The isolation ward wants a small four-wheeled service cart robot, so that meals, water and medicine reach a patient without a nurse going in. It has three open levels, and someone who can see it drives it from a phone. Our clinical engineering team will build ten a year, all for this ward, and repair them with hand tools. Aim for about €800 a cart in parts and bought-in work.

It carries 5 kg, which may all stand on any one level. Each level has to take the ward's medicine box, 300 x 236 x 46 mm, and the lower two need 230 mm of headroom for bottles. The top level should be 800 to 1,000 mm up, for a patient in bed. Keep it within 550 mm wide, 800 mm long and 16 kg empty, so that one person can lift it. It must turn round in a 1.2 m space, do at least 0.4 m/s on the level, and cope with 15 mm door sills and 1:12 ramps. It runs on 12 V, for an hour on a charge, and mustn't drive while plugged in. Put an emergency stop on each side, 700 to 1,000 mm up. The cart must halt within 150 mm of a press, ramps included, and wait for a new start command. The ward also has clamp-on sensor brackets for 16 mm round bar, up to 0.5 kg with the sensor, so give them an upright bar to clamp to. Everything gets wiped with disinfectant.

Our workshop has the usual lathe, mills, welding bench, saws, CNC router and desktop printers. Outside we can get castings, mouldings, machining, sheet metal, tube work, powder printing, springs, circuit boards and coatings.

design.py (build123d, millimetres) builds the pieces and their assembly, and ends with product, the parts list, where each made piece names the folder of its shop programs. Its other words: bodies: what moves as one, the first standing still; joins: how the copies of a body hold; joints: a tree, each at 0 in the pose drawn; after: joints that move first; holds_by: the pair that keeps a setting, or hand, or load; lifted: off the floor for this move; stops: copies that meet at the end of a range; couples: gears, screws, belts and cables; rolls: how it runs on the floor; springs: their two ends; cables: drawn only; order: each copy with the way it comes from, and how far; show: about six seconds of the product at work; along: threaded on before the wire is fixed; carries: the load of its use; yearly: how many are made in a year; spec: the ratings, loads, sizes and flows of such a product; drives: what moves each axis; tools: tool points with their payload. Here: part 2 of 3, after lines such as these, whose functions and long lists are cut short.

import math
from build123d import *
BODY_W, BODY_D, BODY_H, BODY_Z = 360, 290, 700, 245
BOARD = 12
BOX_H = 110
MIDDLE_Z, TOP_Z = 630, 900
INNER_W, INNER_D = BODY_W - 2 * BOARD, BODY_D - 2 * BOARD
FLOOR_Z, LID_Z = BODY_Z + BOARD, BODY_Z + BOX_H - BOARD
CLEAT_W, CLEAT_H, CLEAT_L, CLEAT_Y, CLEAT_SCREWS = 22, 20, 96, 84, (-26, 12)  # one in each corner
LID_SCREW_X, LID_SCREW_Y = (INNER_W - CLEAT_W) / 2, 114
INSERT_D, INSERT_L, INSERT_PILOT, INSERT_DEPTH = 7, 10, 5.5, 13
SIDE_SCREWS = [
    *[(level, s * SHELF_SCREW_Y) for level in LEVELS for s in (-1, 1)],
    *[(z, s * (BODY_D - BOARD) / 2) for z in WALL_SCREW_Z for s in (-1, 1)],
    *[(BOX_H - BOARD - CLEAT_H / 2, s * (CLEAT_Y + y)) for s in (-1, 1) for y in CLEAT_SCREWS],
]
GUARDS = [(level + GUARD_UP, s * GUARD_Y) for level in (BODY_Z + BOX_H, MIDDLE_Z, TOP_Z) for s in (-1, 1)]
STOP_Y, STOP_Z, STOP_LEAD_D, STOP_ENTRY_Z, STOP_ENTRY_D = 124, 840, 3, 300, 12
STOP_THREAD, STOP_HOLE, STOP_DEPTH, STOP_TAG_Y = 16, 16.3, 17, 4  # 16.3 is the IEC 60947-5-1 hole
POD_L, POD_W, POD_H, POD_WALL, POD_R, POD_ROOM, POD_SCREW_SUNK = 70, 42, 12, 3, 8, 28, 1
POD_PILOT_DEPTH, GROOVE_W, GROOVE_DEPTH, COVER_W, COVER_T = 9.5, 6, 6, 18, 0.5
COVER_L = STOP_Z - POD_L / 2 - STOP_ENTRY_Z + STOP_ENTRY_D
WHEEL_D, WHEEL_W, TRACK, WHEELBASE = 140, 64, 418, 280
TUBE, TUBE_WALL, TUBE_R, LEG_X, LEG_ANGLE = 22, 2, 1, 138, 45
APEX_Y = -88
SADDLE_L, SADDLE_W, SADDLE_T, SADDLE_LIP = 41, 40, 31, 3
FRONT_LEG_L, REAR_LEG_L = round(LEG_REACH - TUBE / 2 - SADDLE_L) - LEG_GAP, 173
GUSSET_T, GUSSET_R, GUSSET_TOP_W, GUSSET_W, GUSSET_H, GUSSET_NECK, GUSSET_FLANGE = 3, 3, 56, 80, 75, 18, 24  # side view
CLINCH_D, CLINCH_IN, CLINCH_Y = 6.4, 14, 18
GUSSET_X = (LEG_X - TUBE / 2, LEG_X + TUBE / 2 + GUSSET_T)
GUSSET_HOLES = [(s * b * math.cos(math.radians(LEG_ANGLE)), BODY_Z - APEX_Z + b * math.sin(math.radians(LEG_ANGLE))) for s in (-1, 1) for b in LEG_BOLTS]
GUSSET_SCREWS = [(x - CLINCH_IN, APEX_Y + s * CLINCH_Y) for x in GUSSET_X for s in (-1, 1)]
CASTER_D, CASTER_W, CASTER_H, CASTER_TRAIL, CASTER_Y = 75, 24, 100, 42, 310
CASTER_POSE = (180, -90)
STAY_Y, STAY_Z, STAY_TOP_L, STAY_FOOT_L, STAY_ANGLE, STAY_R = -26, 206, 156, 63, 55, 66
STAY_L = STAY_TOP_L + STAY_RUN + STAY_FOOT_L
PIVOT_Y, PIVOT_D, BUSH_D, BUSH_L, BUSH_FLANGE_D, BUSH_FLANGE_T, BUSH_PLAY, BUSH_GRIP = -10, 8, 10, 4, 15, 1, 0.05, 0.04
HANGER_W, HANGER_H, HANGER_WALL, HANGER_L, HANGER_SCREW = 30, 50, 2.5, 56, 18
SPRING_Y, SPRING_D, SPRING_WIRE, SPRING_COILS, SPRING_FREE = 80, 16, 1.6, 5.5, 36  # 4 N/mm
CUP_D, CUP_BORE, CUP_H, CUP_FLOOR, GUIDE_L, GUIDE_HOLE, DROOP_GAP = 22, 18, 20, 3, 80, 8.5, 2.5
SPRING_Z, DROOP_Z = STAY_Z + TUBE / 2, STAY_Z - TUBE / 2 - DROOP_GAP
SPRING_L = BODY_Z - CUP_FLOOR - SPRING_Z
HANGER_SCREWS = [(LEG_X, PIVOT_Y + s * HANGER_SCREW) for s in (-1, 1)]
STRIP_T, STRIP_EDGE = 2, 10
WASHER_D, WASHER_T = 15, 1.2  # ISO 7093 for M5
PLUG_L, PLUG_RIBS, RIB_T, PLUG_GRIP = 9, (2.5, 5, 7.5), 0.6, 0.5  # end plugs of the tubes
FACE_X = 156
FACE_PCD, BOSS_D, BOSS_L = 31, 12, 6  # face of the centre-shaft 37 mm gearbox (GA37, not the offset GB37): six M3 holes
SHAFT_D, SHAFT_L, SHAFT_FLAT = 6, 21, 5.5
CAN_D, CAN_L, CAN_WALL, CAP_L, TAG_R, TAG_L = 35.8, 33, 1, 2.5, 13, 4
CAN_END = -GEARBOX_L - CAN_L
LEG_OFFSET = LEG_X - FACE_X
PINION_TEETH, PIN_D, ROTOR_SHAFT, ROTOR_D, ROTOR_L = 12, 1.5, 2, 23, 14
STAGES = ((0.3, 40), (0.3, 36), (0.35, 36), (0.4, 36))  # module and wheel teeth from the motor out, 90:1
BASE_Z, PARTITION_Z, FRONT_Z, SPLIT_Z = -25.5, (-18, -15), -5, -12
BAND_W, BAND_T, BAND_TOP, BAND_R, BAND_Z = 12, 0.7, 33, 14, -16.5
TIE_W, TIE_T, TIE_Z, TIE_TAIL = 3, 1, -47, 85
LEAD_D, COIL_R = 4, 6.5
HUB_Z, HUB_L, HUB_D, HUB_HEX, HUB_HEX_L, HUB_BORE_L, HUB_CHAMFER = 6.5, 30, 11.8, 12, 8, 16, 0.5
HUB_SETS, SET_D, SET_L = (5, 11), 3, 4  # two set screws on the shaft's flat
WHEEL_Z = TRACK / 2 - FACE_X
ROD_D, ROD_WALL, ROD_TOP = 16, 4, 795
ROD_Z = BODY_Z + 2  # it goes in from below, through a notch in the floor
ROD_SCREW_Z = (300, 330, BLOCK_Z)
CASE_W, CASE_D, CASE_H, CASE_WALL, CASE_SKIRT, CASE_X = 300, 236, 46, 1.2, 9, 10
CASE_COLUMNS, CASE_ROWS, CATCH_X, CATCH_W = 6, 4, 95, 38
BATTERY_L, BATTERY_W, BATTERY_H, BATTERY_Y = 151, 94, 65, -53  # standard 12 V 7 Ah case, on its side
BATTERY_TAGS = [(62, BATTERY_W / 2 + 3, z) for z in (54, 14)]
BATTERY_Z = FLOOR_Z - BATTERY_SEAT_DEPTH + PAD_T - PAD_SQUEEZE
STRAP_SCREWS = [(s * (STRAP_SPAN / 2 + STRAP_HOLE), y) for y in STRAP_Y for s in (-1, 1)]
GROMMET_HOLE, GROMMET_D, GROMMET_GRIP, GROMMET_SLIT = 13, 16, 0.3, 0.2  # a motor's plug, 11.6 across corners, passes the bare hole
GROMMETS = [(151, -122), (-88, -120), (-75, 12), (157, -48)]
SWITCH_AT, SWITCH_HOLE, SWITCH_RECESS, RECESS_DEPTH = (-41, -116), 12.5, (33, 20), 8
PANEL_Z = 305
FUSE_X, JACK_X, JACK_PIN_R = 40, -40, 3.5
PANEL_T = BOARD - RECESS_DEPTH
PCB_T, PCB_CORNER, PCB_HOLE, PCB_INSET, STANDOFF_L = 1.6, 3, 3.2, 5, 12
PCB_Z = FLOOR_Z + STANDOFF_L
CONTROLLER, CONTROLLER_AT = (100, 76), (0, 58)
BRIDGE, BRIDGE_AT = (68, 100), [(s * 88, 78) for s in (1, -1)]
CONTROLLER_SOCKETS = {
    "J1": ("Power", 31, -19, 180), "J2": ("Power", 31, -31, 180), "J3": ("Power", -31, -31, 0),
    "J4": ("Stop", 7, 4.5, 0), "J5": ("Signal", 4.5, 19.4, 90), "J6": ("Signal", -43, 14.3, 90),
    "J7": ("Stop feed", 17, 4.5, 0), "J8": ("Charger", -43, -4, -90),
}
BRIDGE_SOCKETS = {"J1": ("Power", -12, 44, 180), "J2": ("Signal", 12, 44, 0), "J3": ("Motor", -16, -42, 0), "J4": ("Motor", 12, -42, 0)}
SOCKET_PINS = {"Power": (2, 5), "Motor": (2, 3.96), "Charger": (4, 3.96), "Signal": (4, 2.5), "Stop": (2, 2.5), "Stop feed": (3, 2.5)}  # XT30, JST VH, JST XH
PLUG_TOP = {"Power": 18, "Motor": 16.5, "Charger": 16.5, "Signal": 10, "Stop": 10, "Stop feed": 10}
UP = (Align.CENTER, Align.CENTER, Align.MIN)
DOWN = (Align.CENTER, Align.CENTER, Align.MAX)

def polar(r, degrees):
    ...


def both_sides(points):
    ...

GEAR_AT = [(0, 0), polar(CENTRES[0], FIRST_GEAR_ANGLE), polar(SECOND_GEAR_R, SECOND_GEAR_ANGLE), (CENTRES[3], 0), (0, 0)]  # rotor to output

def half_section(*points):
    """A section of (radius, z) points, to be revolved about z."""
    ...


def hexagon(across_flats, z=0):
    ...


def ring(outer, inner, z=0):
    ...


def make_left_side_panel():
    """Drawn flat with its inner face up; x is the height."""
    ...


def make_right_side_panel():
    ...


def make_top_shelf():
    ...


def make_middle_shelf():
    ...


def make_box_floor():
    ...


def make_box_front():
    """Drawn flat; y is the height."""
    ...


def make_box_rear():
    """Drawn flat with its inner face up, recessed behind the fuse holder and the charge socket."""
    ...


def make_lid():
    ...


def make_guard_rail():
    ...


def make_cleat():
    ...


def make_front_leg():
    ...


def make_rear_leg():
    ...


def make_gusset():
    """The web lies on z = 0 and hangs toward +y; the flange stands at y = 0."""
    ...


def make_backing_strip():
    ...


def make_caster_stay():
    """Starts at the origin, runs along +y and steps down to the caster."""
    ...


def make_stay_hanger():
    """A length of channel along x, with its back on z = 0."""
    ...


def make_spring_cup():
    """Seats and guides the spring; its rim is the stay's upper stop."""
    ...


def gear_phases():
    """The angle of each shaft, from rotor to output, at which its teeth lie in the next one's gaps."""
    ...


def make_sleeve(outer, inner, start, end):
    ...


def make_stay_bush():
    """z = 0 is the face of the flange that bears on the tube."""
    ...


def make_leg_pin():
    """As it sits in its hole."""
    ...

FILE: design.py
def make_rod_plug():
    bore = ROD_D / 2 - ROD_WALL
    with BuildPart() as plug:
        revolve(half_section((0, 0), (bore - 2, 0), (bore - 2, -PLUG_L), (bore - 1, -PLUG_L), (bore - 1, 0), (ROD_D / 2, 0), (ROD_D / 2, 1), (ROD_D / 2 - 0.5, 1.5), (0, 1.5)), Axis.Z)
        for z in PLUG_RIBS:
            extrude(ring(2 * bore + PLUG_GRIP, 2 * bore - 3, -z), RIB_T / 2, both=True)
    return plug.part


# ---------------------------------------------------------------- Bought: compartment box

TRAY_W, TRAY_D, TRAY_H = CASE_W - 2 * CASE_WALL - 0.4, CASE_D - 2 * CASE_WALL - 0.4, CASE_H - 2 * CASE_WALL
CELL_W, CELL_D = (TRAY_W - CASE_WALL) / CASE_COLUMNS, (TRAY_D - CASE_WALL) / CASE_ROWS
CASE_HINGE = (-CASE_D / 2 - 2, TRAY_H + CASE_WALL - CASE_SKIRT)
CATCH_PIVOT, CATCH_DROP = (CASE_D / 2 + 2, TRAY_H - 1), 15


def make_case_tray():
    with BuildPart() as tray:
        with BuildSketch():
            RectangleRounded(TRAY_W, TRAY_D, 6)
        extrude(amount=TRAY_H)
        with BuildSketch(Plane.XY.offset(CASE_WALL)):
            with GridLocations(CELL_W, CELL_D, CASE_COLUMNS, CASE_ROWS):
                Rectangle(CELL_W - CASE_WALL, CELL_D - CASE_WALL)
            RectangleRounded(TRAY_W - 2 * CASE_WALL, TRAY_D - 2 * CASE_WALL, 6 - CASE_WALL, mode=Mode.INTERSECT)
        extrude(amount=TRAY_H, mode=Mode.SUBTRACT)
        with Locations(*[(s * CATCH_X, TRAY_D / 2, CATCH_PIVOT[1] - CATCH_DROP) for s in (-1, 1)]):
            Box(CATCH_W, 3, 2, align=(Align.CENTER, Align.MIN, Align.MIN))
        # Hinge lugs, with a pin between each pair
        for x in (-CATCH_X, CATCH_X):
            with Locations((x, *CASE_HINGE)):
                Cylinder(1, CATCH_W + 2, rotation=(0, 90, 0))
                with Locations(*[(s * (CATCH_W / 2 + 1.3), 0, 0) for s in (-1, 1)]):
                    Box(2, 3, 7.5, align=DOWN)
                    Cylinder(1.5, 2, rotation=(0, 90, 0))
                    with Locations((0, 0, -3.5)):
                        Box(2, 4, 4, align=(Align.CENTER, Align.MIN, Align.MAX))
    return tray.part


def make_case_lid():
    top = TRAY_H + CASE_WALL
    with BuildPart() as lid:
        with BuildSketch(Plane.XY.offset(top)):
            RectangleRounded(CASE_W, CASE_D, 7.4)
        extrude(amount=-CASE_SKIRT)
        with BuildSketch(Plane.XY.offset(TRAY_H)):
            RectangleRounded(CASE_W - 2 * CASE_WALL, CASE_D - 2 * CASE_WALL, 7.4 - CASE_WALL)
        extrude(amount=-CASE_SKIRT, mode=Mode.SUBTRACT)
        with BuildSketch(Plane.XY.offset(top)):
            with GridLocations(CELL_W, CELL_D, CASE_COLUMNS, CASE_ROWS):
                RectangleRounded(CELL_W - 10, CELL_D - 12, 3)
        extrude(amount=CASE_WALL)
        for x in (-CATCH_X, CATCH_X):
            with Locations((x, *CASE_HINGE)):
                with Locations(*[(s * (CATCH_W / 2 + 1.3), 2, 0) for s in (-1, 1)]):
                    Box(2.6, 4, CASE_SKIRT - CASE_WALL, align=UP, mode=Mode.SUBTRACT)  # room for the lugs
                Cylinder(2.4, CATCH_W, rotation=(0, 90, 0))
                Cylinder(1.05, CATCH_W, rotation=(0, 90, 0), mode=Mode.SUBTRACT)
            with Locations((x, *CATCH_PIVOT)):
                Cylinder(0.8, CATCH_W + 2, rotation=(0, 90, 0))
                with Locations(*[(s * (CATCH_W / 2 + 1.3), -0.5, 0) for s in (-1, 1)]):
                    Box(2, 4, 4)
    return lid.part


def make_case_catch():
    """Swings on the lid and hooks under the tray's ledge; the origin is its pivot."""
    with BuildPart() as catch:
        with BuildSketch(Plane.YZ):
            Polygon((0, 0), (0, -CATCH_DROP), (-1.5, -CATCH_DROP), (0, -CATCH_DROP - 3), (1.9, -CATCH_DROP - 3), (1.9, 0), align=None)
            Circle(1.95)
            Circle(0.85, mode=Mode.SUBTRACT)
        extrude(amount=CATCH_W / 2, both=True)
    return catch.part


# ---------------------------------------------------------------- Bought: electrics

def make_battery():
    with BuildPart() as battery:
        Box(BATTERY_L, BATTERY_W, BATTERY_H, align=UP)
        fillet(battery.edges().filter_by(Axis.Z), 4)
        with Locations(*BATTERY_TAGS):
            Box(4.8, 6, 0.8)  # F1 blade terminals
    return battery.part


def make_main_switch():
    """Toggle switch; z = 0 is the inner face of the panel, and the lever points to -z."""
    with BuildPart() as switch:
        Box(28, 16, 18, align=UP)
        revolve(half_section((0, -27), (1.5, -27), (2, -9), (6, -9), (6, 0), (0, 0)), Axis.Z)
        with Locations(*[(s * 9, 0, 18) for s in (-1, 1)]):
            Box(0.8, 6.3, 8, align=UP)
    return switch.part


def make_switch_boot():
    """Sealing boot with its own M12 nut; z = 0 is the outer face of the panel."""
    with BuildPart() as boot:
        extrude(hexagon(16), -5)
        revolve(half_section((0, -26), (1.5, -26), (2.6, -24), (3.2, -20), (6.5, -12), (7.5, -5), (0, -5)), Axis.Z)
        revolve(half_section((0, -23.5), (1.6, -23.5), (2.5, -12), (6, -6), (6, 0), (0, 0)), Axis.Z, mode=Mode.SUBTRACT)
    return boot.part


def make_stop_button():
    """Short one-piece mushroom button with its contact inside; z = 0 is the outer face of the panel."""
    r, tags = STOP_THREAD / 2, 5
    with BuildPart() as button:
        revolve(half_section((0, tags - STOP_DEPTH), (r, tags - STOP_DEPTH), (r, 0), (11, 0), (11, 4), (9, 5), (9, 10), (20, 11), (20, 16), (17, 19), (10, 20.2), (0, 20.5)), Axis.Z)
        with Locations(*[(0, s * STOP_TAG_Y, -STOP_DEPTH) for s in (-1, 1)]):
            Box(2.8, 0.5, tags, align=UP)
    return button.part


def make_groove_cover():
    with BuildPart() as cover:
        Box(COVER_L, COVER_W, COVER_T, align=(Align.MAX, Align.CENTER, Align.MIN))
    return cover.part


def make_fuse_holder():
    with BuildPart() as holder:
        revolve(half_section((0, -36), (5, -36), (5, -12), (6, -12), (6, 0), (8, 0), (8, 3), (6.5, 3), (6.5, 11), (5.5, 12), (0, 12)), Axis.Z)
        with Locations(*[(s * 3, 0, -36) for s in (-1, 1)]):
            Box(0.8, 4.8, 6, align=DOWN)
    return holder.part


def make_charge_socket():
    """Keyed GX16 socket with three pins: plus, minus and drive inhibit; z = 0 is the outer face of the panel."""
    with BuildPart() as jack:
        revolve(half_section((0, -10), (8, -10), (8, 0), (9.5, 0), (9.5, 2), (8, 2), (8, 7), (6.5, 7), (6.5, -3), (0, -3)), Axis.Z)
        with PolarLocations(JACK_PIN_R, 3, 90), Locations((0, 0, -15)):
            Cylinder(1, 18, align=UP)
        with Locations((0, -6.5, -3)):
            Cylinder(1, 10, align=UP)
    return jack.part


def make_grommet():
    """Slit along one side, so that it goes round a finished lead."""
    bore, neck, lip = LEAD_D / 2, (GROMMET_HOLE + GROMMET_GRIP) / 2, GROMMET_D / 2
    with BuildPart() as grommet:
        revolve(half_section((bore, 0), (neck - 0.8, 0), (neck, 2), (neck, BOARD), (lip, BOARD), (lip - 1, BOARD + 2), (bore, BOARD + 2)), Axis.Z)
        Box(GROMMET_D, GROMMET_SLIT, BOARD + 2, align=(Align.MAX, Align.CENTER, Align.MIN), mode=Mode.SUBTRACT)
    return grommet.part


def connector_outline(kind, grow, z):
    """The keyed outline of a socket; pin 1 is at the origin."""
    pins, pitch = SOCKET_PINS[kind]
    span = (pins - 1) * pitch
    length, width = {"Power": (10.2, 5.2), "Motor": (7.9, 8.5), "Charger": (15.8, 8.5)}.get(kind, (span + 4.9, 5.8))
    with BuildSketch(Plane.XY.offset(z)) as outline:
        with Locations((span / 2, 0)):
            Rectangle(length + 2 * grow, width + 2 * grow)
        corners = outline.vertices().group_by(Axis.X)[0] if kind == "Power" else outline.vertices().group_by(Axis.Y)[0]
        chamfer(corners, 1.4 + 0.6 * grow)
    return outline.sketch


def make_socket(kind):
    with BuildPart() as socket:
        extrude(connector_outline(kind, 0, 0), PLUG_TOP[kind] * 0.6)
        extrude(connector_outline(kind, -0.7, 2), PLUG_TOP[kind], mode=Mode.SUBTRACT)
    return socket.part


def make_plug(kind):
    top = PLUG_TOP[kind]
    with BuildPart() as plug:
        extrude(connector_outline(kind, -0.75, 2), top - 2)
        extrude(connector_outline(kind, 0, top * 0.6 + 0.2), top * 0.4 - 0.2)
    return plug.part


# ---------------------------------------------------------------- Bought: fasteners

def shank(d, length, top=0):
    return [(0, -length), (d * 0.38, -length), (d / 2, d * 0.12 - length), (d / 2, top)]


def make_button_screw(d, length):
    """ISO 7380."""
    head, height, key = {4: (7.6, 2.2, 2.5), 5: (9.5, 2.75, 3)}[d]
    with BuildPart() as screw:
        with BuildSketch(Plane.XZ):
            with BuildLine():
                Polyline((head * 0.2, height), (0, height), *shank(d, length), (head / 2, 0), (head / 2, height * 0.15))
                RadiusArc((head * 0.2, height), (head / 2, height * 0.15), head * 0.6)
            make_face()
        revolve(axis=Axis.Z)
        extrude(hexagon(key, height), -height * 0.6, mode=Mode.SUBTRACT)
    return screw.part


def make_pan_screw(d, length, pointed=False):
    """ISO 7045, or a tapping screw with the same head."""
    head, height = d * 1.87, d * 0.8
    tip = [(0, -length), (d * 0.1, -length), (d / 2, d * 0.8 - length), (d / 2, 0)] if pointed else shank(d, length)
    with BuildPart() as screw:
        revolve(half_section(*tip, (head / 2, 0), (head / 2, height * 0.5), (head * 0.42, height * 0.8), (head * 0.29, height), (0, height)), Axis.Z)
        with Locations((0, 0, height)), PolarLocations(0, 2, 0, 180):
            Box(d, d * 0.22, height * 0.5, align=DOWN, mode=Mode.SUBTRACT)
    return screw.part


def make_hexagon_bolt(d, length, across_flats, height):
    """ISO 4017."""
    with BuildPart() as bolt:
        revolve(half_section(*shank(d, length), (0, 0)), Axis.Z)
        extrude(hexagon(across_flats), height)
    return bolt.part


def make_wood_screw(d, length):
    with BuildPart() as screw:
        revolve(half_section((0, -length), (0.15, -length), (d / 2, d * 1.2 - length), (d / 2, -d / 2), (d, 0), (0, 0)), Axis.Z)
        with PolarLocations(0, 2, 0, 180):
            Box(d * 1.1, d * 0.22, d * 0.35, align=DOWN, mode=Mode.SUBTRACT)
    return screw.part


def make_countersunk_screw(d, length):
    """ISO 10642."""
    with BuildPart() as screw:
        revolve(half_section(*shank(d, length, -d * 0.62), (d * 1.12, 0), (0, 0)), Axis.Z)
        extrude(hexagon(d * 0.625), -d * 0.45, mode=Mode.SUBTRACT)
    return screw.part


def make_set_screw(d, length):
    with BuildPart() as screw:
        revolve(half_section(*shank(d, length), (0, 0)), Axis.Z)
        extrude(hexagon(d / 2), -d * 0.4, mode=Mode.SUBTRACT)
    return screw.part


def make_nut(d, across_flats, height, collar=0):
    with BuildPart() as nut:
        extrude(hexagon(across_flats), height)
        if collar:
            with Locations((0, 0, height)):
                Cone(across_flats * 0.47, across_flats * 0.4, collar, align=UP)
        Hole(d / 2)
    return nut.part


def make_clinch_nut():
    with BuildPart() as nut:
        revolve(half_section((2.5, -0.9), (CLINCH_D / 2, -0.9), (CLINCH_D / 2, 0), (4.35, 0), (4.35, 2), (2.5, 2)), Axis.Z)
    return nut.part


# ---------------------------------------------------------------- Places

def at(origin, z=(0, 0, 1), x=None):
    return Location(Plane(origin, x_dir=x, z_dir=z))


SIDES = (1, -1)
CORNERS = {"front left": (1, -1), "front right": (-1, -1), "rear right": (-1, 1), "rear left": (1, 1)}
COS, SIN = polar(1, LEG_ANGLE)
UP_LEG = [Vector(0, -end * COS, SIN) for _, end in CORNERS.values()]
UNDER_LEG = [Vector(0, -end * SIN, -COS) for _, end in CORNERS.values()]
OUTWARD = [Vector(side, 0, 0) for side, _ in CORNERS.values()]
AXLES = [Vector(side * FACE_X, APEX_Y + end * WHEELBASE / 2, WHEEL_D / 2) for side, end in CORNERS.values()]
DRIVES = [at(o, z, x) for o, z, x in zip(AXLES, OUTWARD, UP_LEG)]
WHEELS = [at(o + z * WHEEL_Z, z, x) for o, z, x in zip(AXLES, OUTWARD, UP_LEG)]
FEET = [at(o + z * LEG_OFFSET + u * SADDLE_L, v.cross(u), u) for o, z, u, v in zip(AXLES, OUTWARD, UP_LEG, UNDER_LEG)]
LEG_FRAMES = [(FEET[0], FEET[3]), (FEET[1], FEET[2])]  # front and rear leg of each side
CLAMPS = [at(o + z * BAND_Z, v.cross(u), u) for o, z, u, v in zip(AXLES, OUTWARD, UP_LEG, UNDER_LEG)]
LEAD_SIDE = [Vector(0, *polar(1, 45 if end < 0 else 205)) for _, end in CORNERS.values()]  # where each lead lies on its can
TIES = [at(o + z * TIE_Z, (-end, 0, 0), x) for o, z, x, (_, end) in zip(AXLES, OUTWARD, LEAD_SIDE, CORNERS.values())]
GUSSETS = [at((s * x, APEX_Y, BODY_Z), (-s, 0, 0), (0, s, 0)) for s in SIDES for x in GUSSET_X]
APEX_BOLTS = [(s, APEX_Y + y, BODY_Z - drop) for s in SIDES for y, drop in GUSSET_HOLES]
CASTERS = [Location((s * LEG_X, CASTER_Y, CASTER_H), (0, 0, a)) for s, a in zip(SIDES, CASTER_POSE)]
CASTER_AXLES = [c * at((CASTER_TRAIL, 0, CASTER_D / 2 - CASTER_H), (0, 1, 0)) for c in CASTERS]
TUBE_ENDS = [place for s, (_, foot) in zip(SIDES, LEG_FRAMES) for place in (
    foot * at((REAR_LEG_L, 0, 0), (1, 0, 0), (0, 1, 0)),
    at((s * LEG_X, STAY_Y, STAY_Z), (0, -1, 0), (1, 0, 0)),
    at((s * LEG_X, STAY_Y + STAY_L, CASTER_H + TUBE / 2), (0, 1, 0), (1, 0, 0)))]
SIDE_PANELS = [at((s * BODY_W / 2, 0, BODY_Z), (-s, 0, 0), (0, 0, 1)) for s in SIDES]
LID_SCREWS = both_sides([(LID_SCREW_X, s * LID_SCREW_Y) for s in (-1, 1)])
PIVOTS = [at((s * LEG_X, PIVOT_Y, STAY_Z), (s, 0, 0)) for s in SIDES]
GUIDES = [at((s * LEG_X, SPRING_Y, BODY_Z), (0, 0, -1)) for s in SIDES]
PODS = [at((s * BODY_W / 2, STOP_Y, STOP_Z), (s, 0, 0), (0, 0, 1)) for s in SIDES]
STOPS = [pod * Pos(Z=POD_H) for pod in PODS]
FUSE, JACK = (at((x, BODY_D / 2, PANEL_Z), (0, 1, 0), (1, 0, 0)) for x in (FUSE_X, JACK_X))
SWITCH = Pos(*SWITCH_AT, BODY_Z + PANEL_T)
CATCHES = [Pos(CASE_X + s * CATCH_X, CATCH_PIVOT[0], TOP_Z + CATCH_PIVOT[1]) for s in SIDES]
BATTERY = Pos(0, BATTERY_Y, BATTERY_Z)
PCBS = [("Controller board-1", CONTROLLER_AT, CONTROLLER_SOCKETS)] + [(f"Bridge board-{k + 1}", place, BRIDGE_SOCKETS) for k, place in enumerate(BRIDGE_AT)]
SOCKETS = {(k, ref): (kind, Location((place[0] + x, place[1] + y, PCB_Z + PCB_T), (0, 0, angle)))
           for k, (_, place, sockets) in enumerate(PCBS) for ref, (kind, x, y, angle) in sockets.items()}


def sockets(kind):
    return [place for k, place in SOCKETS.values() if k == kind]


def stay_angle(y, z):
    """The turn of a stay at which its upper or lower face meets a stop at y, z."""
    along, up = y - PIVOT_Y, z - STAY_Z
    return round(math.degrees(math.atan2(up, along) - math.copysign(math.asin(TUBE / 2 / math.hypot(along, up)), up)), 2)


STAY_RANGE = [stay_angle(SPRING_Y + WASHER_D / 2, DROOP_Z), stay_angle(SPRING_Y + CUP_D / 2, BODY_Z - CUP_H)]


def spot(place, *point):
    return (place * Pos(*point)).position


# ---------------------------------------------------------------- Wiring inside the box

def route(corners, radius):
    """A wire through straight runs with round bends, as points with their directions."""
    corners = [Vector(c) for c in corners]
    ways = [(b - a).normalized() for a, b in zip(corners, corners[1:])]
    points = [(corners[0], ways[0])]
    for k in range(1, len(ways)):
        before, after = (corners[k] - corners[k - 1]).length, (corners[k + 1] - corners[k]).length
        room = min(before * (0.95 if k == 1 else 0.49), after * (0.95 if k == len(ways) - 1 else 0.49))
        setback = min(radius * math.tan(math.radians(ways[k - 1].get_angle(ways[k])) / 2), room)
        points += [(corners[k] - ways[k - 1] * setback, ways[k - 1]), (corners[k] + ways[k] * setback, ways[k])]
    return points + [(corners[-1], ways[-1])]


def coil(spine, turns):
    """A heat-set coil that hangs along a spine and runs out straight at both ends."""
    line, steps = Spline(*spine), turns * 6

    def point(t):
        along = line % t
        side = along.cross(Vector(1, 1.5, 0)).normalized()
        swell = min(1, t * turns * 1.5, (1 - t) * turns * 1.5)
        c, s = polar(COIL_R * math.sin(swell * math.pi / 2) ** 2, 360 * turns * t)
        return line @ t + side * c + along.cross(side) * s

    return [(point(k / steps), (point(min(k + 0.05, steps) / steps) - point(max(k - 0.05, 0) / steps)).normalized()) for k in range(steps + 1)]


def cable(d, colour, points):
    return {"d": d, "finish": f"{colour} plastic", "through": [["frame", [round(v, 2) for v in p], [round(v, 3) for v in way]] for p, way in points]}


def wire(d, colour, *corners):
    return cable(d, colour, route(corners, 3.3 * d))


def plug(board, ref, pin=None):
    """Where a wire enters a plug: at one pin, or amid them."""
    kind, place = SOCKETS[board, ref]
    pins, pitch = SOCKET_PINS[kind]
    return spot(place, (pins - 1) * pitch / 2 if pin is None else (pin - 1) * pitch, 0, PLUG_TOP[kind])


def over(point, z):
    return Vector(point.X, point.Y, z)


def jumper(d, colour, a, b, z, *by):
    """Up from a, across at height z by way of any places given, and down to b."""
    return wire(d, colour, a, over(a, z), *[(x, y, z) for x, y in by], over(b, z), b)


# Each motor's lead: its plug, the spine of its coil below the grommet, and its turns
LEADS = [
    (plug(1, "J3"), [(148, -128, 228), (139, -139, 210), (126, -155, 181), (117, -186, 148), (121, -205, 110)], 17),
    (plug(2, "J3"), [(-86, -124, 220), (-82, -141, 196), (-69, -152, 163), (-58, -152, 120), (-76, -164, 90), (-102, -180, 82), (-120, -192, 86)], 12),
    (plug(2, "J4"), [(-74, 10, 210), (-75, 14, 165), (-81, 16, 130), (-98, 6, 104), (-119, 11, 76)], 12),
    (plug(1, "J4"), [(165, -49, 215), (170, -52, 175), (169, -50, 140), (148, -46, 117), (118, -22, 105), (120, 10, 78)], 18),
]


def motor_lead(k):
    start, spine, turns = LEADS[k]
    hole = Vector(*GROMMETS[k], BODY_Z - 4)
    on_can = [AXLES[k] + LEAD_SIDE[k] * (CAN_D + LEAD_D) / 2 + OUTWARD[k] * z for z in (TIE_Z + 15, CAN_END)]
    inside = route([start, over(start, 302), over(hole, 302), hole], 3.3 * LEAD_D)
    lead = cable(LEAD_D, "white", inside + coil([hole, *spine], turns)[1:-1] + route([spine[-1], *on_can], 3 * LEAD_D))
    tags = [spot(DRIVES[k], 0, s * TAG_R, CAN_END - CAP_L - TAG_L + 1) for s in (-1, 1)]
    return [lead, *[wire(1.4, colour, on_can[1], on_can[1] - OUTWARD[k] * 10.5, tag - OUTWARD[k] * 5, tag) for tag, colour in zip(tags, ("black", "dark brown"))]]


def stop_lead(k, ref):
    """From the controller out through the side panel, and up its groove to the button's two tags."""
    side, start, deep = SIDES[k], plug(0, ref), POD_H + GROOVE_DEPTH / 2
    end = spot(STOPS[k], -POD_ROOM / 2, 0, -deep)
    entry = over(end, STOP_ENTRY_Z)
    inside = entry - Vector(side * 40, 0, 0)
    lead = wire(STOP_LEAD_D, "white", start, over(start, 320), Vector(inside.X, start.Y, 320), inside, entry, end)
    return [lead, *[wire(1.2, "yellow", end, spot(STOPS[k], -1, s * STOP_TAG_Y, -deep)) for s in (-1, 1)]]


PLUS, MINUS = (spot(BATTERY, x, y + 3, z) for x, y, z in BATTERY_TAGS)
FUSE_IN, FUSE_OUT = (spot(FUSE, s * 3, 0, -42) for s in (-1, 1))
JACK_PINS = [spot(JACK, *polar(JACK_PIN_R, a), -15) for a in (90, 210, 330)]
SWITCH_OUT, SWITCH_IN = (spot(SWITCH, s * 9, 0, 26) for s in (-1, 1))
AHEAD = Vector(0, -1, 0)

# ---------------------------------------------------------------- The product

GEARMOTOR = "37 mm centre-shaft spur gearbox 90:1 with brushed DC motor 12 V 6000 rpm 4 A stall and 100 nF suppression capacitor"
CASTER = "swivel caster 75 mm with ball race and M8 stem, 40 kg"
WHEEL = "off-road model wheel 140 x 64 with foam insert and 12 mm hexagon"
HOSE_CLAMP = "worm-drive hose clamp DIN 3017 40-60 x 12"
CASE = "24-compartment box 300 x 236 x 46"
CONNECTORS = {"Power": "XT30 connector pair 30 A", "Motor": "JST VH connector pair 2-way 10 A", "Charger": "JST VH connector pair 4-way 10 A",
              "Signal": "JST XH connector pair 4-way 3 A", "Stop": "JST XH connector pair 2-way 3 A", "Stop feed": "JST XH connector pair 3-way 3 A"}
WHITE, DARK = "#f1eeee paint", "#26262b plastic"
# Parts of one gearmotor: count, material, finish, grams
GEARMOTOR_PARTS = {
    "Motor can": (1, "steel DC01", "brass", 35), "Motor magnet": (2, "ferrite", "#303030 plastic", 14), "Motor brush cap": (1, "PA6-GF30", "black plastic", 3),
    "Motor brush": (2, "phosphor bronze", "brass", 0.7), "Motor capacitor": (1, "ceramic", "#c8742a plastic", 0.2),
    "Motor rotor": (1, "electrical steel M400-50A", "steel", 23), "Motor winding": (1, "copper", "copper", 15),
    "Gearbox base": (1, "zinc", "zinc steel", 18), "Gearbox middle": (1, "zinc", "zinc steel", 32), "Gearbox front": (1, "zinc", "zinc steel", 42),
    "Output bush": (1, "sintered bronze", "bronze", 1.6), "Tail bush": (1, "sintered bronze", "bronze", 0.5),
    "First gear": (1, "case-hardening steel 16MnCr5", "steel", 2.5), "Second gear": (1, "case-hardening steel 16MnCr5", "steel", 3),
    "Third gear": (1, "case-hardening steel 16MnCr5", "steel", 3.8), "Output shaft": (1, "case-hardening steel 16MnCr5", "steel", 14),
}
TRAIN = (("rotor", "Motor rotor"), ("first gear", "First gear"), ("second gear", "Second gear"), ("third gear", "Third gear"), ("wheel", "Output shaft"))
# What else turns with a shaft, and how many of each
RIDERS = {"rotor": {"Motor winding": 1},
          "wheel": {"Hub": 1, "Hub set screw, thread lock": 2, "Rim": 1, "Tyre": 1, "Tyre foam": 1, "Tread tape": 1, "Wheel washer": 1, "Wheel screw, thread lock": 1}}
CASTER_NAMES = ("left caster", "right caster")
PANEL_NAMES = ("Left side panel-1", "Right side panel-1")
X, Y, Z = Vector(1, 0, 0), Vector(0, 1, 0), Vector(0, 0, 1)


def some(piece, count, group=0):
    """The names of `count` copies of a piece, the group-th such set."""
    return [f"{piece}-{group * count + n + 1}" for n in range(count)]


def made(folder, material, finish, **more):
    return {"folder": folder, "material": material, "finish": finish, **more}


def bought(name, material, finish, grams, **more):
    return {"bought": name, "material": material, "finish": finish, "grams": grams, **more}


def thread(male, d, pitch, start, end):
    return {"male": male, "d": d, "pitch": pitch, "from": list(start), "to": list(end)}


def put(copies, way=None, travel=30, **more):
    copies = [copies] if isinstance(copies, str) else copies
    return {"put": copies, **({"from": list(way), "travel": travel} if way else {}), **more}


def leg_frame_steps(k):
    out, (inner, outer), plugs = X * SIDES[k], some("Gusset", 2, k), some("Tube plug", 3, k)
    return [
        {"group": f"inner gusset {k + 1}", "steps": [put(inner), put(some("Clinch nut", 2, 2 * k), -Z, 10)]},
        {"group": f"outer gusset {k + 1}", "steps": [put(outer), put(some("Clinch nut", 2, 2 * k + 1), -Z, 10)]},
        {"group": f"rear leg {k + 1}", "steps": [put(f"Rear leg-{k + 1}"), put(plugs[0], UP_LEG[-1], 15)]},
        {"group": f"leg frame {k + 1}", "steps": [
            put(f"@inner gusset {k + 1}"), put(f"@rear leg {k + 1}", out), put(f"Front leg-{k + 1}", out), put(f"@outer gusset {k + 1}", out, 40),
            put(some("Leg pin", 4, k), out, 35), put(some("Leg washer", 4, k), out, 10), put(some("Leg bolt", 4, k), out, 45),
            put(some("Leg washer", 4, k + 2), -out, 15), put(some("Leg nut", 4, k), -out, 15)]},
        put(f"@leg frame {k + 1}", -Z), put(some("Gusset screw, thread lock", 4, k), Z),
    ]


def stay_steps(k):
    n, out, plugs, bushes = k + 1, X * SIDES[k], some("Tube plug", 3, k), some("Stay bush", 2, k)
    return [
        put(f"Backing strip-{n}", Z), put(f"Stay hanger-{n}", -Z), put(some("Hanger screw", 2, k), Z), put(some("Hanger nut", 2, k), -Z, 50),
        put(f"Stay bolt-{n}", Z, 85), put(f"Spring cup-{n}", -Z, 70), put(f"Cup washer-{n}", -Z, 70), put(f"Cup nut-{n}", -Z, 70), put(f"Stay spring-{n}", -Z, 70),
        {"group": f"stay {n}", "steps": [
            put(f"Caster stay-{n}"), put(plugs[1], -Y, 15), put(plugs[2], Y, 15), put(bushes[0], out, 10), put(bushes[1], -out, 10), put(f"Pivot sleeve-{n}", out),
            put([f"Caster {part}-{n}" for part in ("stem", "fork", "wheel", "tread")], -Z, 45),
            put(f"Caster spacer-{n}", Z, 40), put(f"Caster washer-{n}", Z, 20), put(f"Caster nut-{n}", Z, 20)]},
        put(f"@stay {n}", -Z, 42), put(f"Pivot bolt-{n}", out, 45), put(f"Pivot nut-{n}", -out, 15), put(f"Stay washer-{n}", -Z, 20), put(f"Stay nut-{n}", -Z, 20),
    ]


def stop_steps(k):
    n, out = k + 1, X * SIDES[k]
    return [
        {"group": f"stop {n}", "steps": [put(f"Stop pod-{n}"), put(f"Stop button-{n}", out), put(f"Stop button nut-{n}", -out, 20)]},
        put(f"@stop {n}", out), put(some("Pod screw", 4, k), out), put(f"Groove cover-{n}", out, 10),
    ]


def drive_steps(k):
    n, out = k + 1, OUTWARD[k]
    return [
        {"group": f"saddle {n}", "steps": [put(f"Motor saddle-{n}"), put(f"Saddle nut-{n}", out, 25)]},
        put(f"@saddle {n}", -UP_LEG[k], 40), put(f"Saddle screw, thread lock-{n}", UNDER_LEG[k], 20),
        {"group": f"gearmotor {n}", "steps": [
            put([copy for part, (count, *_) in GEARMOTOR_PARTS.items() for copy in some(part, count, k)]),
            put(f"Motor plate-{n}", out), put(some("Gearbox screw, thread lock", 4, k), out, 15)]},
        put(f"@gearmotor {n}", -UP_LEG[k], 40), put(some("Plate screw", 2, k), out, 20),
        put(f"Hose clamp band-{n}", in_place="threaded"), put(f"Hose clamp worm-{n}", UNDER_LEG[k], 20), put(f"Cable tie-{n}", in_place="tied"),
        put(f"Hub-{n}", out), put(some("Hub set screw, thread lock", 2, k), out.cross(UP_LEG[k]), 10),
        put([f"Rim-{n}", f"Tyre-{n}", f"Tyre foam-{n}"], out, 50), put(f"Wheel washer-{n}", out, 45), put(f"Wheel screw, thread lock-{n}", out, 55),
        put(f"Tread tape-{n}", in_place="wound"),
    ]


def connector_names(board, part):
    names, count = [], {}
    for (k, _), (kind, _) in SOCKETS.items():
        count[kind] = count.get(kind, 0) + 1
        if k == board:
            names.append(f"{kind} {part}-{count[kind]}")
    return names


product = {
    "name": "Four-wheeled ward service cart robot",
    "yearly": 10,
    "pieces": {
        "Left side panel": made("left_side_panel", "plywood", WHITE),
        "Right side panel": made("right_side_panel", "plywood", WHITE),
        "Top shelf": made("top_shelf", "plywood", WHITE),
        "Middle shelf": made("middle_shelf", "plywood", WHITE),
        "Lid": made("lid", "plywood", WHITE),
        "Box front": made("box_front", "plywood", WHITE),
        "Box rear": made("box_rear", "plywood", WHITE),
        "Box floor": made("box_floor", "plywood", WHITE),
        "Cleat": made("cleat", "beech", "beech"),
        "Guard rail": made("guard_rail", "beech", WHITE),
        "Front leg": made("front_leg", "aluminium 6063-T6", "aluminium"),
        "Rear leg": made("rear_leg", "aluminium 6063-T6", "aluminium"),
        "Gusset": made("gusset", "aluminium 5052-H32", "aluminium"),
        "Backing strip": made("backing_strip", "steel DC01", "zinc steel"),
        "Caster stay": made("caster_stay", "aluminium 6061-T4", "aluminium"),
        "Stay hanger": made("stay_hanger", "aluminium 6063-T6", "aluminium"),
        "Spring cup": made("spring_cup", "PA12", DARK),
        "Stay spring": made("stay_spring", "spring steel", "blackened steel"),
        "Stop pod": made("stop_pod", "PETG", "#f2c500 plastic"),
        "Motor saddle": made("motor_saddle", "PA12", DARK),
        "Motor plate": made("motor_plate", "acetal (POM)", "white plastic"),
        "Hub": made("hub", "brass C360", "brass", threads=[thread(False, 4, 0.7, (0, 0, HUB_L), (0, 0, HUB_BORE_L)),
                                                             *[thread(False, SET_D, 0.5, (0, HUB_D / 2, z), (0, SHAFT_D / 2, z)) for z in HUB_SETS]]),
        "Rod": made("rod", "aluminium 6063-T6", "aluminium", threads=[thread(False, 4, 0.7, (0, ROD_D / 2, z - ROD_Z), (0, ROD_D / 2 - ROD_WALL, z - ROD_Z)) for z in ROD_SCREW_Z]),
        "Rod block": made("rod_block", "PETG", "#e3d2b8 plastic"),
        "Rod post": made("rod_post", "PETG", "black plastic"),
        "Battery strap": made("battery_strap", "aluminium 5052-H32", "aluminium"),
        "Battery pad": made("battery_pad", "foam", "black foam"),
        "Controller board": made("controller_board", "FR4", "green"),
        "Bridge board": made("bridge_board", "FR4", "green"),
        **{part: bought(GEARMOTOR, *facts) for part, (_, *facts) in GEARMOTOR_PARTS.items()},
        "Gearbox front": bought(GEARMOTOR, *GEARMOTOR_PARTS["Gearbox front"][1:],
                                threads=[thread(False, 3, 0.5, (*polar(FACE_PCD / 2, a), 0), (*polar(FACE_PCD / 2, a), FRONT_Z)) for a in range(30, 360, 60)]),
        "Rim": bought(WHEEL, "PA6", "black plastic", 55),
        "Tyre": bought(WHEEL, "rubber NR", "black rubber", 145),
        "Tyre foam": bought(WHEEL, "foam", "grey foam", 15),
        "Tread tape": bought("PVC adhesive tape 15 mm", "PVC", "#1b2044 plastic", 3, flexible=True),
        "Hose clamp band": bought(HOSE_CLAMP, "stainless steel 304", "stainless steel", 11, flexible=True),
        "Hose clamp worm": bought(HOSE_CLAMP, "stainless steel 304", "stainless steel", 11),
        "Cable tie": bought("cable tie 3 x 200", "PA6", "white plastic", 0.8, flexible=True),
        "Lead tie": bought("cable tie 3 x 200", "PA6", "white plastic", 0.2),
        "Caster stem": bought(CASTER, "mild steel S235", "zinc steel", 60, threads=[thread(True, 8, 1.25, (0, 0, 0), (0, 0, 35))]),
        "Caster fork": bought(CASTER, "steel DC01", "zinc steel", 130),
        "Caster wheel": bought(CASTER, "PP", "#b4b4ae plastic", 45),
        "Caster tread": bought(CASTER, "TPE", "#55554f rubber", 28),
        "Tube plug": bought("ribbed plug for square tube 22 x 2", "LDPE", "black plastic", 1.5, flexible=True),
        "Rod plug": bought("ribbed plug for round tube 16 x 4", "LDPE", "grey plastic", 0.5, flexible=True),
        "Medicine tray": bought(CASE, "PP", "#f4f2f2 plastic", 215, prop=True),
        "Medicine tray lid": bought(CASE, "PP", "clear", 100, prop=True),
        "Medicine tray catch": bought(CASE, "PP", "#f0702a plastic", 2.5, prop=True),
        "Battery": bought("sealed lead-acid battery 12 V 7 Ah", "ABS", "#2c2c2c plastic", 2100),
        "Main switch": bought("toggle switch SPST 12 V 25 A with M12 bush", "bakelite", "black plastic", 22, threads=[thread(True, 12, 0.75, (0, 0, 0), (0, 0, -9))]),
        "Switch boot": bought("toggle switch boot with M12 nut", "rubber EPDM", "black rubber", 4, threads=[thread(False, 12, 0.75, (0, 0, 0), (0, 0, -6))]),
        "Stop button": bought("emergency stop button 16 mm, short body, 40 mm mushroom, latching, 1 NC, 30 V 2 A", "PC", "#c81e1e plastic", 16,
                              threads=[thread(True, STOP_THREAD, 1, (0, 0, 0), (0, 0, -12))]),
        "Stop button nut": bought("panel nut M16 x 1", "PA6", "black plastic", 1, threads=[thread(False, STOP_THREAD, 1, (0, 0, 0), (0, 0, 3))]),
        "Groove cover": bought("self-adhesive PVC edging 18 x 0.5", "PVC", "#f1eeee plastic", 6, flexible=True),
        "Fuse holder": bought("panel fuse holder 6.3 x 32 with fuse 10 A 32 V", "bakelite", "black plastic", 12, threads=[thread(True, 12, 1, (0, 0, 0), (0, 0, -12))]),
        "Fuse holder nut": bought("panel nut M12 x 1", "PA6", "black plastic", 0.5, threads=[thread(False, 12, 1, (0, 0, 0), (0, 0, 3))]),
        "Lid screw": {"bought": "ISO10642 M4x20", "finish": WHITE},
        "Charge socket": bought("GX16 panel socket, 3 pins, 7 A", "zinc", "chrome", 9, threads=[thread(True, 16, 1, (0, 0, 0), (0, 0, -10))]),
        "Charge socket nut": bought("panel nut M16 x 1, brass", "brass C360", "chrome", 2, threads=[thread(False, 16, 1, (0, 0, 0), (0, 0, 3))]),
        "Grommet": bought("slit cable grommet, bore 4, for a 13 mm hole", "rubber EPDM", "black rubber", 2),
        **{f"{kind} {part}": bought(name, "PA6", "#e8c020 plastic" if kind == "Power" else "white plastic", 1) for kind, name in CONNECTORS.items() for part in ("socket", "plug")},
        "Leg pin": bought("slotted spring pin ISO 13337 8 x 28", "spring steel", "blackened steel", 3.5),
        "Pivot sleeve": bought("spacer 8 h9 x 5.3 x 25", "stainless steel 304", "stainless steel", 5.5),
        "Stay bush": bought("flanged polymer plain bearing 8 x 10 x 4", "acetal (POM)", "dark grey plastic", 0.3),
        "Caster spacer": bought("spacer 12 x 8.4 x 20", "aluminium 6061-T6", "aluminium", 3),
        **{piece: bought("large washer ISO 7093 for M5", "mild steel S235", "zinc steel", 1.5) for piece in ("Leg washer", "Stay washer")},
        "Standoff": bought("hexagon standoff M3 x 12, female both ends", "brass C360", "brass", 2, threads=[thread(False, 3, 0.5, (0, 0, 0), (0, 0, STANDOFF_L))]),
        "Wood insert": bought("screw-in insert for wood M4 x 10", "brass C360", "brass", 2,
                              threads=[thread(False, 4, 0.7, (0, 0, 0), (0, 0, -INSERT_L)), thread(True, INSERT_D, -2, (0, 0, 0), (0, 0, -INSERT_L))]),
        **{piece: {"bought": size, "finish": "zinc steel"} for piece, size in {
            "Board screw": "WOOD 3.5x30", "Clinch nut": "CLINCH M5", "Leg bolt": "ISO7380 M5x40", "Leg nut": "ISO7040 M5",
            "Gusset screw, thread lock": "ISO7380 M5x20", "Stay bolt": "ISO4017 M5x80", "Stay nut": "ISO7040 M5", "Cup washer": "ISO7089 M5", "Cup nut": "ISO7040 M5",
            "Hanger screw": "ISO7380 M5x25", "Hanger nut": "ISO7040 M5", "Pivot bolt": "ISO7380 M5x40", "Pivot nut": "ISO7040 M5", "Pod screw": "WOOD 3.5x20",
            "Caster washer": "ISO7089 M8", "Caster nut": "ISO7040 M8", "Saddle nut": "ISO4032 M4", "Saddle screw, thread lock": "ISO7380 M4x16",
            "Gearbox screw, thread lock": "ISO7045 M3x8", "Plate screw": "TAPPING 2.9x13", "Hub set screw, thread lock": "ISO4026 M3x4", "Wheel washer": "ISO7089 M4",
            "Wheel screw, thread lock": "ISO7380 M4x16", "Rod screw, nylon patch": "ISO7380 M4x25", "Strap screw, thread lock": "ISO7380 M4x10",
            "Standoff screw, thread lock": "ISO7045 M3x16", "PCB screw, thread lock": "ISO7045 M3x8",
        }.items()},
    },

    "bodies": {
        "frame": [],
        **{f"{corner} {shaft}": [copy for part, count in {piece: 1, **RIDERS.get(shaft, {})}.items() for copy in some(part, count, k)]
           for k, corner in enumerate(CORNERS) for shaft, piece in TRAIN},
        "medicine lid": ["Medicine tray lid-1"],
        **{f"{side} catch": [f"Medicine tray catch-{k + 1}"] for k, side in enumerate(("left", "right"))},
        **{f"{name} stay": [*[f"Caster {part}-{k + 1}" for part in ("stay", "stem", "spacer", "washer", "nut")], *some("Stay bush", 2, k), *some("Tube plug", 3, k)[1:]]
           for k, name in enumerate(CASTER_NAMES)},
        **{f"{name} fork": [f"Caster fork-{k + 1}"] for k, name in enumerate(CASTER_NAMES)},
        **{f"{name} wheel": [f"Caster wheel-{k + 1}", f"Caster tread-{k + 1}"] for k, name in enumerate(CASTER_NAMES)},
    },
    "joins": [
        *[[nut, f"Gusset-{k + 1}", "press"] for k in range(4) for nut in some("Clinch nut", 2, k)],
        *[[f"Hose clamp band-{n}", f"{piece}-{n}", "clamp"] for n in range(1, 5) for piece in ("Gearbox middle", "Motor saddle")],
        *[[f"Cable tie-{n}", f"Motor can-{n}", "tie"] for n in range(1, 5)],
        *[[f"Tread tape-{n}", f"Tyre-{n}", "glue"] for n in range(1, 5)],
        *[[plug, f"{tube}-{k + 1}", "press"] for k in range(2) for plug, tube in zip(some("Tube plug", 3, k), ("Rear leg", "Caster stay", "Caster stay"))],
        *[[bush, f"Caster stay-{k + 1}", "press"] for k in range(2) for bush in some("Stay bush", 2, k)],
        *[[pin, piece, "press"] for k in range(2) for pin, leg in zip(some("Leg pin", 4, k), ("Front", "Front", "Rear", "Rear")) for piece in (f"{leg} leg-{k + 1}", *some("Gusset", 2, k))],
        *[[grommet, "Box floor-1", "press"] for grommet in some("Grommet", 4)],
        *[[f"Groove cover-{k + 1}", panel, "glue"] for k, panel in enumerate(PANEL_NAMES)],
        *[[plug, "Rod-1", "press"] for plug in some("Rod plug", 2)],
        *[[rail, panel, "press"] for rail in some("Guard rail", len(GUARDS)) for panel in PANEL_NAMES],
        *[[socket, name, "solder"] for k, (name, *_) in enumerate(PCBS) for socket in connector_names(k, "socket")],
        ["Medicine tray-1", "Top shelf-1", "rests"],
    ],
    "joints": [
        *[{"name": f"{corner} {shaft}", "type": "hinge", "on": "frame", "moves": f"{corner} {shaft}", "at": list(spot(DRIVES[k], *GEAR_AT[stage], -10)), "axis": [1, 0, 0]}
          for k, corner in enumerate(CORNERS) for stage, (shaft, _) in reversed(list(enumerate(TRAIN)))],
        *[{"name": f"{name} stay", "type": "hinge", "on": "frame", "moves": f"{name} stay", "at": list(PIVOTS[k].position), "axis": [1, 0, 0], "range": STAY_RANGE, "lifted": True}
          for k, name in enumerate(CASTER_NAMES)],
        *[{"name": f"{name} swivel", "type": "hinge", "on": f"{name} stay", "moves": f"{name} fork", "at": list(spot(CASTERS[k], 0, 0, -8)), "axis": [0, 0, 1]}
          for k, name in enumerate(CASTER_NAMES)],
        *[{"name": f"{name} wheel", "type": "hinge", "on": f"{name} fork", "moves": f"{name} wheel", "at": list(CASTER_AXLES[k].position), "axis": [*polar(1, CASTER_POSE[k] + 90), 0]}
          for k, name in enumerate(CASTER_NAMES)],
        {"name": "medicine lid", "type": "hinge", "on": "frame", "moves": "medicine lid", "at": [CASE_X, CASE_HINGE[0], TOP_Z + CASE_HINGE[1]], "axis": [1, 0, 0],
         "range": [0, 200], "after": {"left catch": 60, "right catch": 60}, "holds_by": "hand"},
        *[{"name": f"{side} catch", "type": "hinge", "on": "medicine lid", "moves": f"{side} catch", "at": list(CATCHES[k].position), "axis": [1, 0, 0], "range": [0, 60],
           "holds_by": [f"Medicine tray catch-{k + 1}", "Medicine tray-1"]}
          for k, side in enumerate(("left", "right"))],
    ],
    "stops": [{"joint": f"{name} stay", "at": angle, "between": [f"Caster stay-{k + 1}", f"{stop}-{k + 1}"]}
              for k, name in enumerate(CASTER_NAMES) for angle, stop in zip(STAY_RANGE, ("Stay washer", "Spring cup"))],
    "springs": [{"copy": f"Stay spring-{k + 1}", "from": ["frame", [side * LEG_X, SPRING_Y, SPRING_Z + SPRING_L]], "to": [f"{name} stay", [side * LEG_X, SPRING_Y, SPRING_Z]]}
                for k, (side, name) in enumerate(zip(SIDES, CASTER_NAMES))],
    "couples": [
        {"follows": f"{corner} {TRAIN[stage][0]}", "drive": f"{corner} {TRAIN[stage + 1][0]}", "ratio": -STAGES[stage][1] / PINION_TEETH,
         "between": [f"{TRAIN[stage][1]}-{k + 1}", f"{TRAIN[stage + 1][1]}-{k + 1}"]}
        for k, corner in enumerate(CORNERS) for stage in reversed(range(len(STAGES)))
    ],
    # Unloaded, 6000 rpm / 90 is 400 degrees a second, 0.49 m/s. Above 0.15 A idle, 0.018 N m/A x 90 x 0.66 gives 0.7 N m at 0.8 A and 2.5 N m at the bridges' limit of 2.5 A.
    # With 5 kg aboard, a wheel needs 0.42 N m to speed up on a slope of 5%, and 1.3 N m to skid round on the spot.
    "drives": [{"joint": f"{corner} wheel", "by": [f"Motor can-{k + 1}", f"Motor rotor-{k + 1}"], "rated": 0.7, "peak": 2.5, "speed": 400, "brake": False}
               for k, corner in enumerate(CORNERS)],
    "rolls": {"along": [0, -1, 0], "wheels": [[f"{corner} wheel", f"Tyre-{k + 1}", f"Tread tape-{k + 1}"] for k, corner in enumerate(CORNERS)]},
    "tools": [{"on": "Top shelf-1", "at": [0, 0, TOP_Z], "payload_kg": 5}],
    # The payload may stand on any of the three levels
    "carries": [{"on": ["Top shelf-1"], "newtons": 50}, {"on": ["Middle shelf-1"], "newtons": 50}, {"on": ["Lid-1"], "newtons": 50}],
    # Rails
    #   Battery 12 V: battery plus, 10 A fuse, main switch, controller J1; 1.5 mm2.
    #   Motor 12 V, 10 A at most: 16 A relay K1 to J2 and J3, then to each bridge's J1; 1.5 mm2. 100 ohm across K1 charges the bridges' capacitors before it closes.
    #   Logic 12 V, 1.1 A: resettable fuse on the controller; it feeds the stop loop, three relay coils (0.1 A) and a 5 V step-down converter for the Wi-Fi module.
    #   Charge, from a 14.1 V 1.5 A lead-acid charger: keyed socket, controller J8, blocking diode, 2 A resettable fuse, then to the battery behind its fuse; 1 mm2.
    #   The diode keeps the socket dead. The charger's plug links the third pin to minus, which holds the drives off.
    # Loads and inputs
    #   Left motors: bridge board 1. Right motors: bridge board 2. Front on J3, rear on J4; heat-set coiled leads of 2 x 0.5 mm2.
    #   Each motor has its own bridge, which limits it to 2.5 A, and its own resettable fuse (holds 1 A, trips from 1.8 A), which ends a stall.
    #   Bridges: two PWM lines and the feed of their relay coil from controller J5 and J6, on four-core cables.
    #   Stop buttons: controller J4 (right) and J7 (left), in series with all three coils. K1 cuts the rail, and each bridge's relay cuts its motors off: one welded contact leaves the stop working.
    #   J7 brings 12 V into the loop and is 3-way with its middle pin blank; J4 is 2-way. The leads can't change places, and the small plug forced onto J7 leaves the loop open.
    #   An open loop also clears a latch, which the module reads. Releasing the button starts nothing: only a new rising edge of RUN sets the latch again.
    #   The Wi-Fi module's program, which is no part of this design, must raise RUN only at the operator's start command and at zero speed,
    #   ramp the speed, and drop RUN after 0.5 s without a command or below 10.8 V.
    #   There are no encoders and no holding brakes. With its relay dropped, or the cart switched off, each motor brakes into 12 ohm:
    #   loaded, the cart stops from 0.49 m/s in 0.08 m on the level and 0.1 m down 5%, at 3 m/s2 or less; down 1:12 it slows in 0.12 m to a creep of 0.01 m/s.
    "cables": [
        wire(3, "red", PLUS, PLUS - AHEAD * 50, FUSE_IN + AHEAD * 23, FUSE_IN),
        wire(3, "red", FUSE_OUT, FUSE_OUT + AHEAD * 23, over(FUSE_OUT + AHEAD * 40, 335), over(SWITCH_IN, 335), SWITCH_IN),
        jumper(3, "red", SWITCH_OUT, plug(0, "J1", 2), 330),
        wire(3, "black", MINUS, MINUS - AHEAD * 12, over(MINUS - AHEAD * 12, 308.5), over(plug(0, "J1", 1), 308.5), plug(0, "J1", 1)),
        *[wire(2, colour, tag, tag + AHEAD * 12, over(tag + AHEAD * 36, z), over(plug(0, "J8", pin), z), plug(0, "J8", pin))
          for pin, tag, colour, z in zip((1, 2, 3), JACK_PINS, ("blue", "black", "red"), (325, 327.5, 330))],
        wire(2, "red", FUSE_OUT, FUSE_OUT + AHEAD * 14, over(FUSE_OUT + AHEAD * 24, 314), (-10, 79, 314), over(plug(0, "J8", 4), 314), plug(0, "J8", 4)),
        *[jumper(3, colour, plug(0, ref, pin), plug(k, "J1", pin), z, (side * 62, plug(0, ref).Y))
          for k, ref, side in ((1, "J2", 1), (2, "J3", -1)) for pin, colour, z in ((1, "black", 300), (2, "red", 304))],
        *[jumper(3.2, "grey", plug(0, ref), plug(k, "J2"), 295) for k, ref in ((1, "J5"), (2, "J6"))],
        *stop_lead(0, "J7"), *stop_lead(1, "J4"),
        *[part for k in range(len(CORNERS)) for part in motor_lead(k)],
    ],
    "order": [
        put("Box floor-1"), put(some("Wood insert", 4, 1), Z, 15),
        put("Main switch-1", Z, 45), put("Switch boot-1", -Z),
        put(some("Standoff", 12), Z), put(some("Standoff screw, thread lock", 12), -Z, 20),
        *stay_steps(0), *stay_steps(1), *leg_frame_steps(0), *leg_frame_steps(1),
        *[step for k in range(len(CORNERS)) for step in drive_steps(k)],
        *[step for k, (name, *_) in enumerate(PCBS) for step in (
            {"group": name, "steps": [put(name), put(connector_names(k, "socket"), Z, 10)]}, put(f"@{name}", Z), put(some("PCB screw, thread lock", 4, k), Z, 15))],
        # Each motor comes with its finished lead: the plug goes up through the floor, then the grommet goes round the lead and into the hole
        put(some("Grommet", 4), Z, 20), put(some("Lead tie", 4), in_place="tied"),
        put([*some("Power plug", 5), *some("Signal plug", 4), *some("Motor plug", 4)], Z),
        put("Battery pad-1", Z), put("Battery-1", Z, 80), put(some("Battery strap", 2), Z, 80), put(some("Strap screw, thread lock", 4), Z, 15),
        {"group": "rear panel", "steps": [
            put("Box rear-1"), put("Fuse holder-1", Y, 50), put("Fuse holder nut-1", -Y, 45),
            put("Charge socket-1", Y, 20), put("Charge socket nut-1", -Y, 20)]},
        *[{"group": cleat, "steps": [put(cleat), put(insert, Z, 15)]} for cleat, insert in zip(some("Cleat", 4), some("Wood insert", 4))],
        *[{"group": f"side {k + 1}", "steps": [
            put(PANEL_NAMES[k]), *[put(f"@{cleat}", X * -side) for cleat in some("Cleat", 2, k)], put(some("Board screw", len(SIDE_SCREWS), k)[10:], X * side, 35)]}
          for k, side in enumerate(SIDES)],
        put("@side 1", X, 40), put(some("Board screw", len(SIDE_SCREWS))[:2], X, 35),
        put(["Middle shelf-1", "Top shelf-1"], -X), put(some("Guard rail", len(GUARDS)), -X), put("Box front-1", -Y), put("@rear panel", Y, 60), put(some("Board screw", len(SIDE_SCREWS))[2:10], X, 35),
        put("@side 2", -X, 40), put(some("Board screw", len(SIDE_SCREWS), 1)[:10], -X, 35),
        *stop_steps(0), *stop_steps(1), put(["Stop plug-1", "Stop feed plug-1", "Charger plug-1"], path=[[0, 0, BOX_H], [0, -BODY_D, 0]]),
        {"group": "rod", "steps": [put("Rod-1"), put("Rod plug-1", Z, 15), put("Rod plug-2", -Z, 15)]},
        put("@rod", -Z, ROD_TOP - ROD_Z + 10), put("Rod block-1", Y, 40), put("Rod post-1", Y), put(some("Rod screw, nylon patch", 3), Y),
        put("Lid-1", path=[[0, 0, 2], [0, -BODY_D, 0]]), put(some("Lid screw", 4), path=[[0, 0, 40], [0, -BODY_D, 0]]),
        put(["Medicine tray-1", "Medicine tray lid-1", *some("Medicine tray catch", 2)], Z, 60),
    ],
    "show": [
        {"move": {"roll": 80, "left caster swivel": -90, "right caster swivel": 180}, "seconds": 0.6},
        {"move": {"roll": 600, "left caster wheel": -800, "right caster wheel": -800}, "seconds": 1.6},
        {"move": {"left catch": 60, "right catch": 60}, "seconds": 0.2},
        {"move": {"medicine lid": 110}, "seconds": 0.7},
        {"move": {"medicine lid": 0}, "seconds": 0.7},
        {"move": {"left catch": 0, "right catch": 0}, "seconds": 0.2},
        {"move": {"roll": 520, "left caster swivel": 90, "right caster swivel": 0}, "seconds": 0.6},
        {"move": {"roll": 0, "left caster wheel": -1600, "right caster wheel": -1600}, "seconds": 1.6},
    ],
    "spec": {
        "size": [TRACK + WHEEL_W, None, BODY_Z + BODY_H],
        "grams": 13980,
        "volts": 12, "watts": 25, "run_hours": 1, "rpm": 6000,
    },
}

if __name__ == "__main__":
    gear_places = [Location((*p, 0), (0, 0, a)) for p, a in zip(GEAR_AT, gear_phases())]
    m3x8, m4x16, m5_nut = make_pan_screw(3, 8), make_button_screw(4, 16), make_nut(5, 8, 4.7, 1.5)
    m5x40, large_washer, m16_nut = make_button_screw(5, 40), make_sleeve(WASHER_D, 5.3, 0, WASHER_T), make_nut(16, 19, 3)
    leg_heads = [at((s * GUSSET_X[1], y, z), (s, 0, 0)) for s, y, z in APEX_BOLTS]
    leg_tails = [at((s * (GUSSET_X[0] - GUSSET_T), y, z), (-s, 0, 0)) for s, y, z in APEX_BOLTS]

    def copies(piece, places):
        return [place * piece for place in places]

    def in_drives(piece, *places):
        return [drive * place * piece for drive in DRIVES for place in places or [Location()]]

    assembly = Compound(children=[
        Pos(0, 0, BODY_Z) * make_box_floor(),  # Box floor-1
        SIDE_PANELS[0] * make_left_side_panel(),  # Left side panel-1
        SIDE_PANELS[1] * make_right_side_panel(),  # Right side panel-1
        at((0, -INNER_D / 2, BODY_Z), (0, -1, 0), (1, 0, 0)) * make_box_front(),  # Box front-1
        at((0, BODY_D / 2, BODY_Z), (0, -1, 0), (1, 0, 0)) * make_box_rear(),  # Box rear-1
        Pos(0, 0, MIDDLE_Z - BOARD) * make_middle_shelf(),  # Middle shelf-1
        Pos(0, 0, TOP_Z - BOARD) * make_top_shelf(),  # Top shelf-1
        Pos(0, 0, LID_Z) * make_lid(),  # Lid-1
        *copies(make_guard_rail(), [Pos(0, y, z) for z, y in GUARDS]),  # Guard rail
        *copies(make_cleat(), [Location((s * LID_SCREW_X, end * CLEAT_Y, LID_Z - CLEAT_H / 2), (0, 0, 90 - 90 * end)) for s in SIDES for end in (-1, 1)]),  # Cleat
        *copies(make_wood_screw(3.5, 30), [side * at((x, y, 0.1), (0, 0, -1)) for side in SIDE_PANELS for x, y in SIDE_SCREWS]),  # Board screw
        *copies(make_sleeve(INSERT_D, 4, -INSERT_L, 0), [Pos(*p, LID_Z) for p in LID_SCREWS] + [Pos(*p, FLOOR_Z) for p in STRAP_SCREWS]),  # Wood insert
        *copies(make_countersunk_screw(4, 20), [Pos(*p, LID_Z + BOARD - 0.12) for p in LID_SCREWS]),  # Lid screw
        *copies(make_front_leg(), [front for front, _ in LEG_FRAMES]),  # Front leg
        *copies(make_rear_leg(), [rear for _, rear in LEG_FRAMES]),  # Rear leg
        *copies(make_leg_pin(), [at((s * LEG_X, y, z), (s, 0, 0)) for s, y, z in APEX_BOLTS]),  # Leg pin
        *copies(make_gusset(), GUSSETS),  # Gusset
        *copies(make_clinch_nut(), [at((*p, BODY_Z - GUSSET_T), (0, 0, -1)) for p in both_sides(GUSSET_SCREWS)]),  # Clinch nut
        *copies(large_washer, leg_heads + leg_tails),  # Leg washer
        *copies(m5x40, [place * Pos(Z=WASHER_T) for place in leg_heads]),  # Leg bolt
        *copies(m5_nut, [place * Pos(Z=WASHER_T) for place in leg_tails]),  # Leg nut
        *copies(make_backing_strip(), [Pos(0, 0, FLOOR_Z), Location((0, 0, FLOOR_Z + STRIP_T), (0, 180, 0))]),  # Backing strip
        *copies(make_button_screw(5, 20), [Pos(*p, FLOOR_Z + STRIP_T) for p in both_sides(GUSSET_SCREWS)]),  # Gusset screw, thread lock
        *copies(make_stay_hanger(), [at((s * LEG_X, PIVOT_Y, BODY_Z), (0, 0, -1), (0, 1, 0)) for s in SIDES]),  # Stay hanger
        *copies(make_button_screw(5, 25), [Pos(*p, FLOOR_Z + STRIP_T) for p in both_sides(HANGER_SCREWS)]),  # Hanger screw
        *copies(m5_nut, [at((*p, BODY_Z - HANGER_WALL), (0, 0, -1)) for p in both_sides(HANGER_SCREWS)]),  # Hanger nut
        *copies(make_caster_stay(), [Pos(s * LEG_X, STAY_Y, STAY_Z) for s in SIDES]),  # Caster stay
        *copies(make_stay_bush(), [pivot * at((0, 0, s * TUBE / 2), (0, 0, s)) for pivot in PIVOTS for s in SIDES]),  # Stay bush
        *copies(make_sleeve(PIVOT_D, 5.3, HANGER_WALL - HANGER_W / 2, HANGER_W / 2 - HANGER_WALL), PIVOTS),  # Pivot sleeve
        *copies(m5x40, [pivot * Pos(Z=HANGER_W / 2) for pivot in PIVOTS]),  # Pivot bolt
        *copies(m5_nut, [pivot * at((0, 0, -HANGER_W / 2), (0, 0, -1)) for pivot in PIVOTS]),  # Pivot nut
        *copies(make_hexagon_bolt(5, GUIDE_L, 8, 3.5), [Pos(s * LEG_X, SPRING_Y, FLOOR_Z + STRIP_T) for s in SIDES]),  # Stay bolt
        *copies(make_spring_cup(), GUIDES),  # Spring cup
        *copies(make_sleeve(10, 5.3, 0, 1), [guide * Pos(Z=CUP_FLOOR) for guide in GUIDES]),  # Cup washer
        *copies(m5_nut, [guide * Pos(Z=CUP_FLOOR + 1) for guide in GUIDES]),  # Cup nut
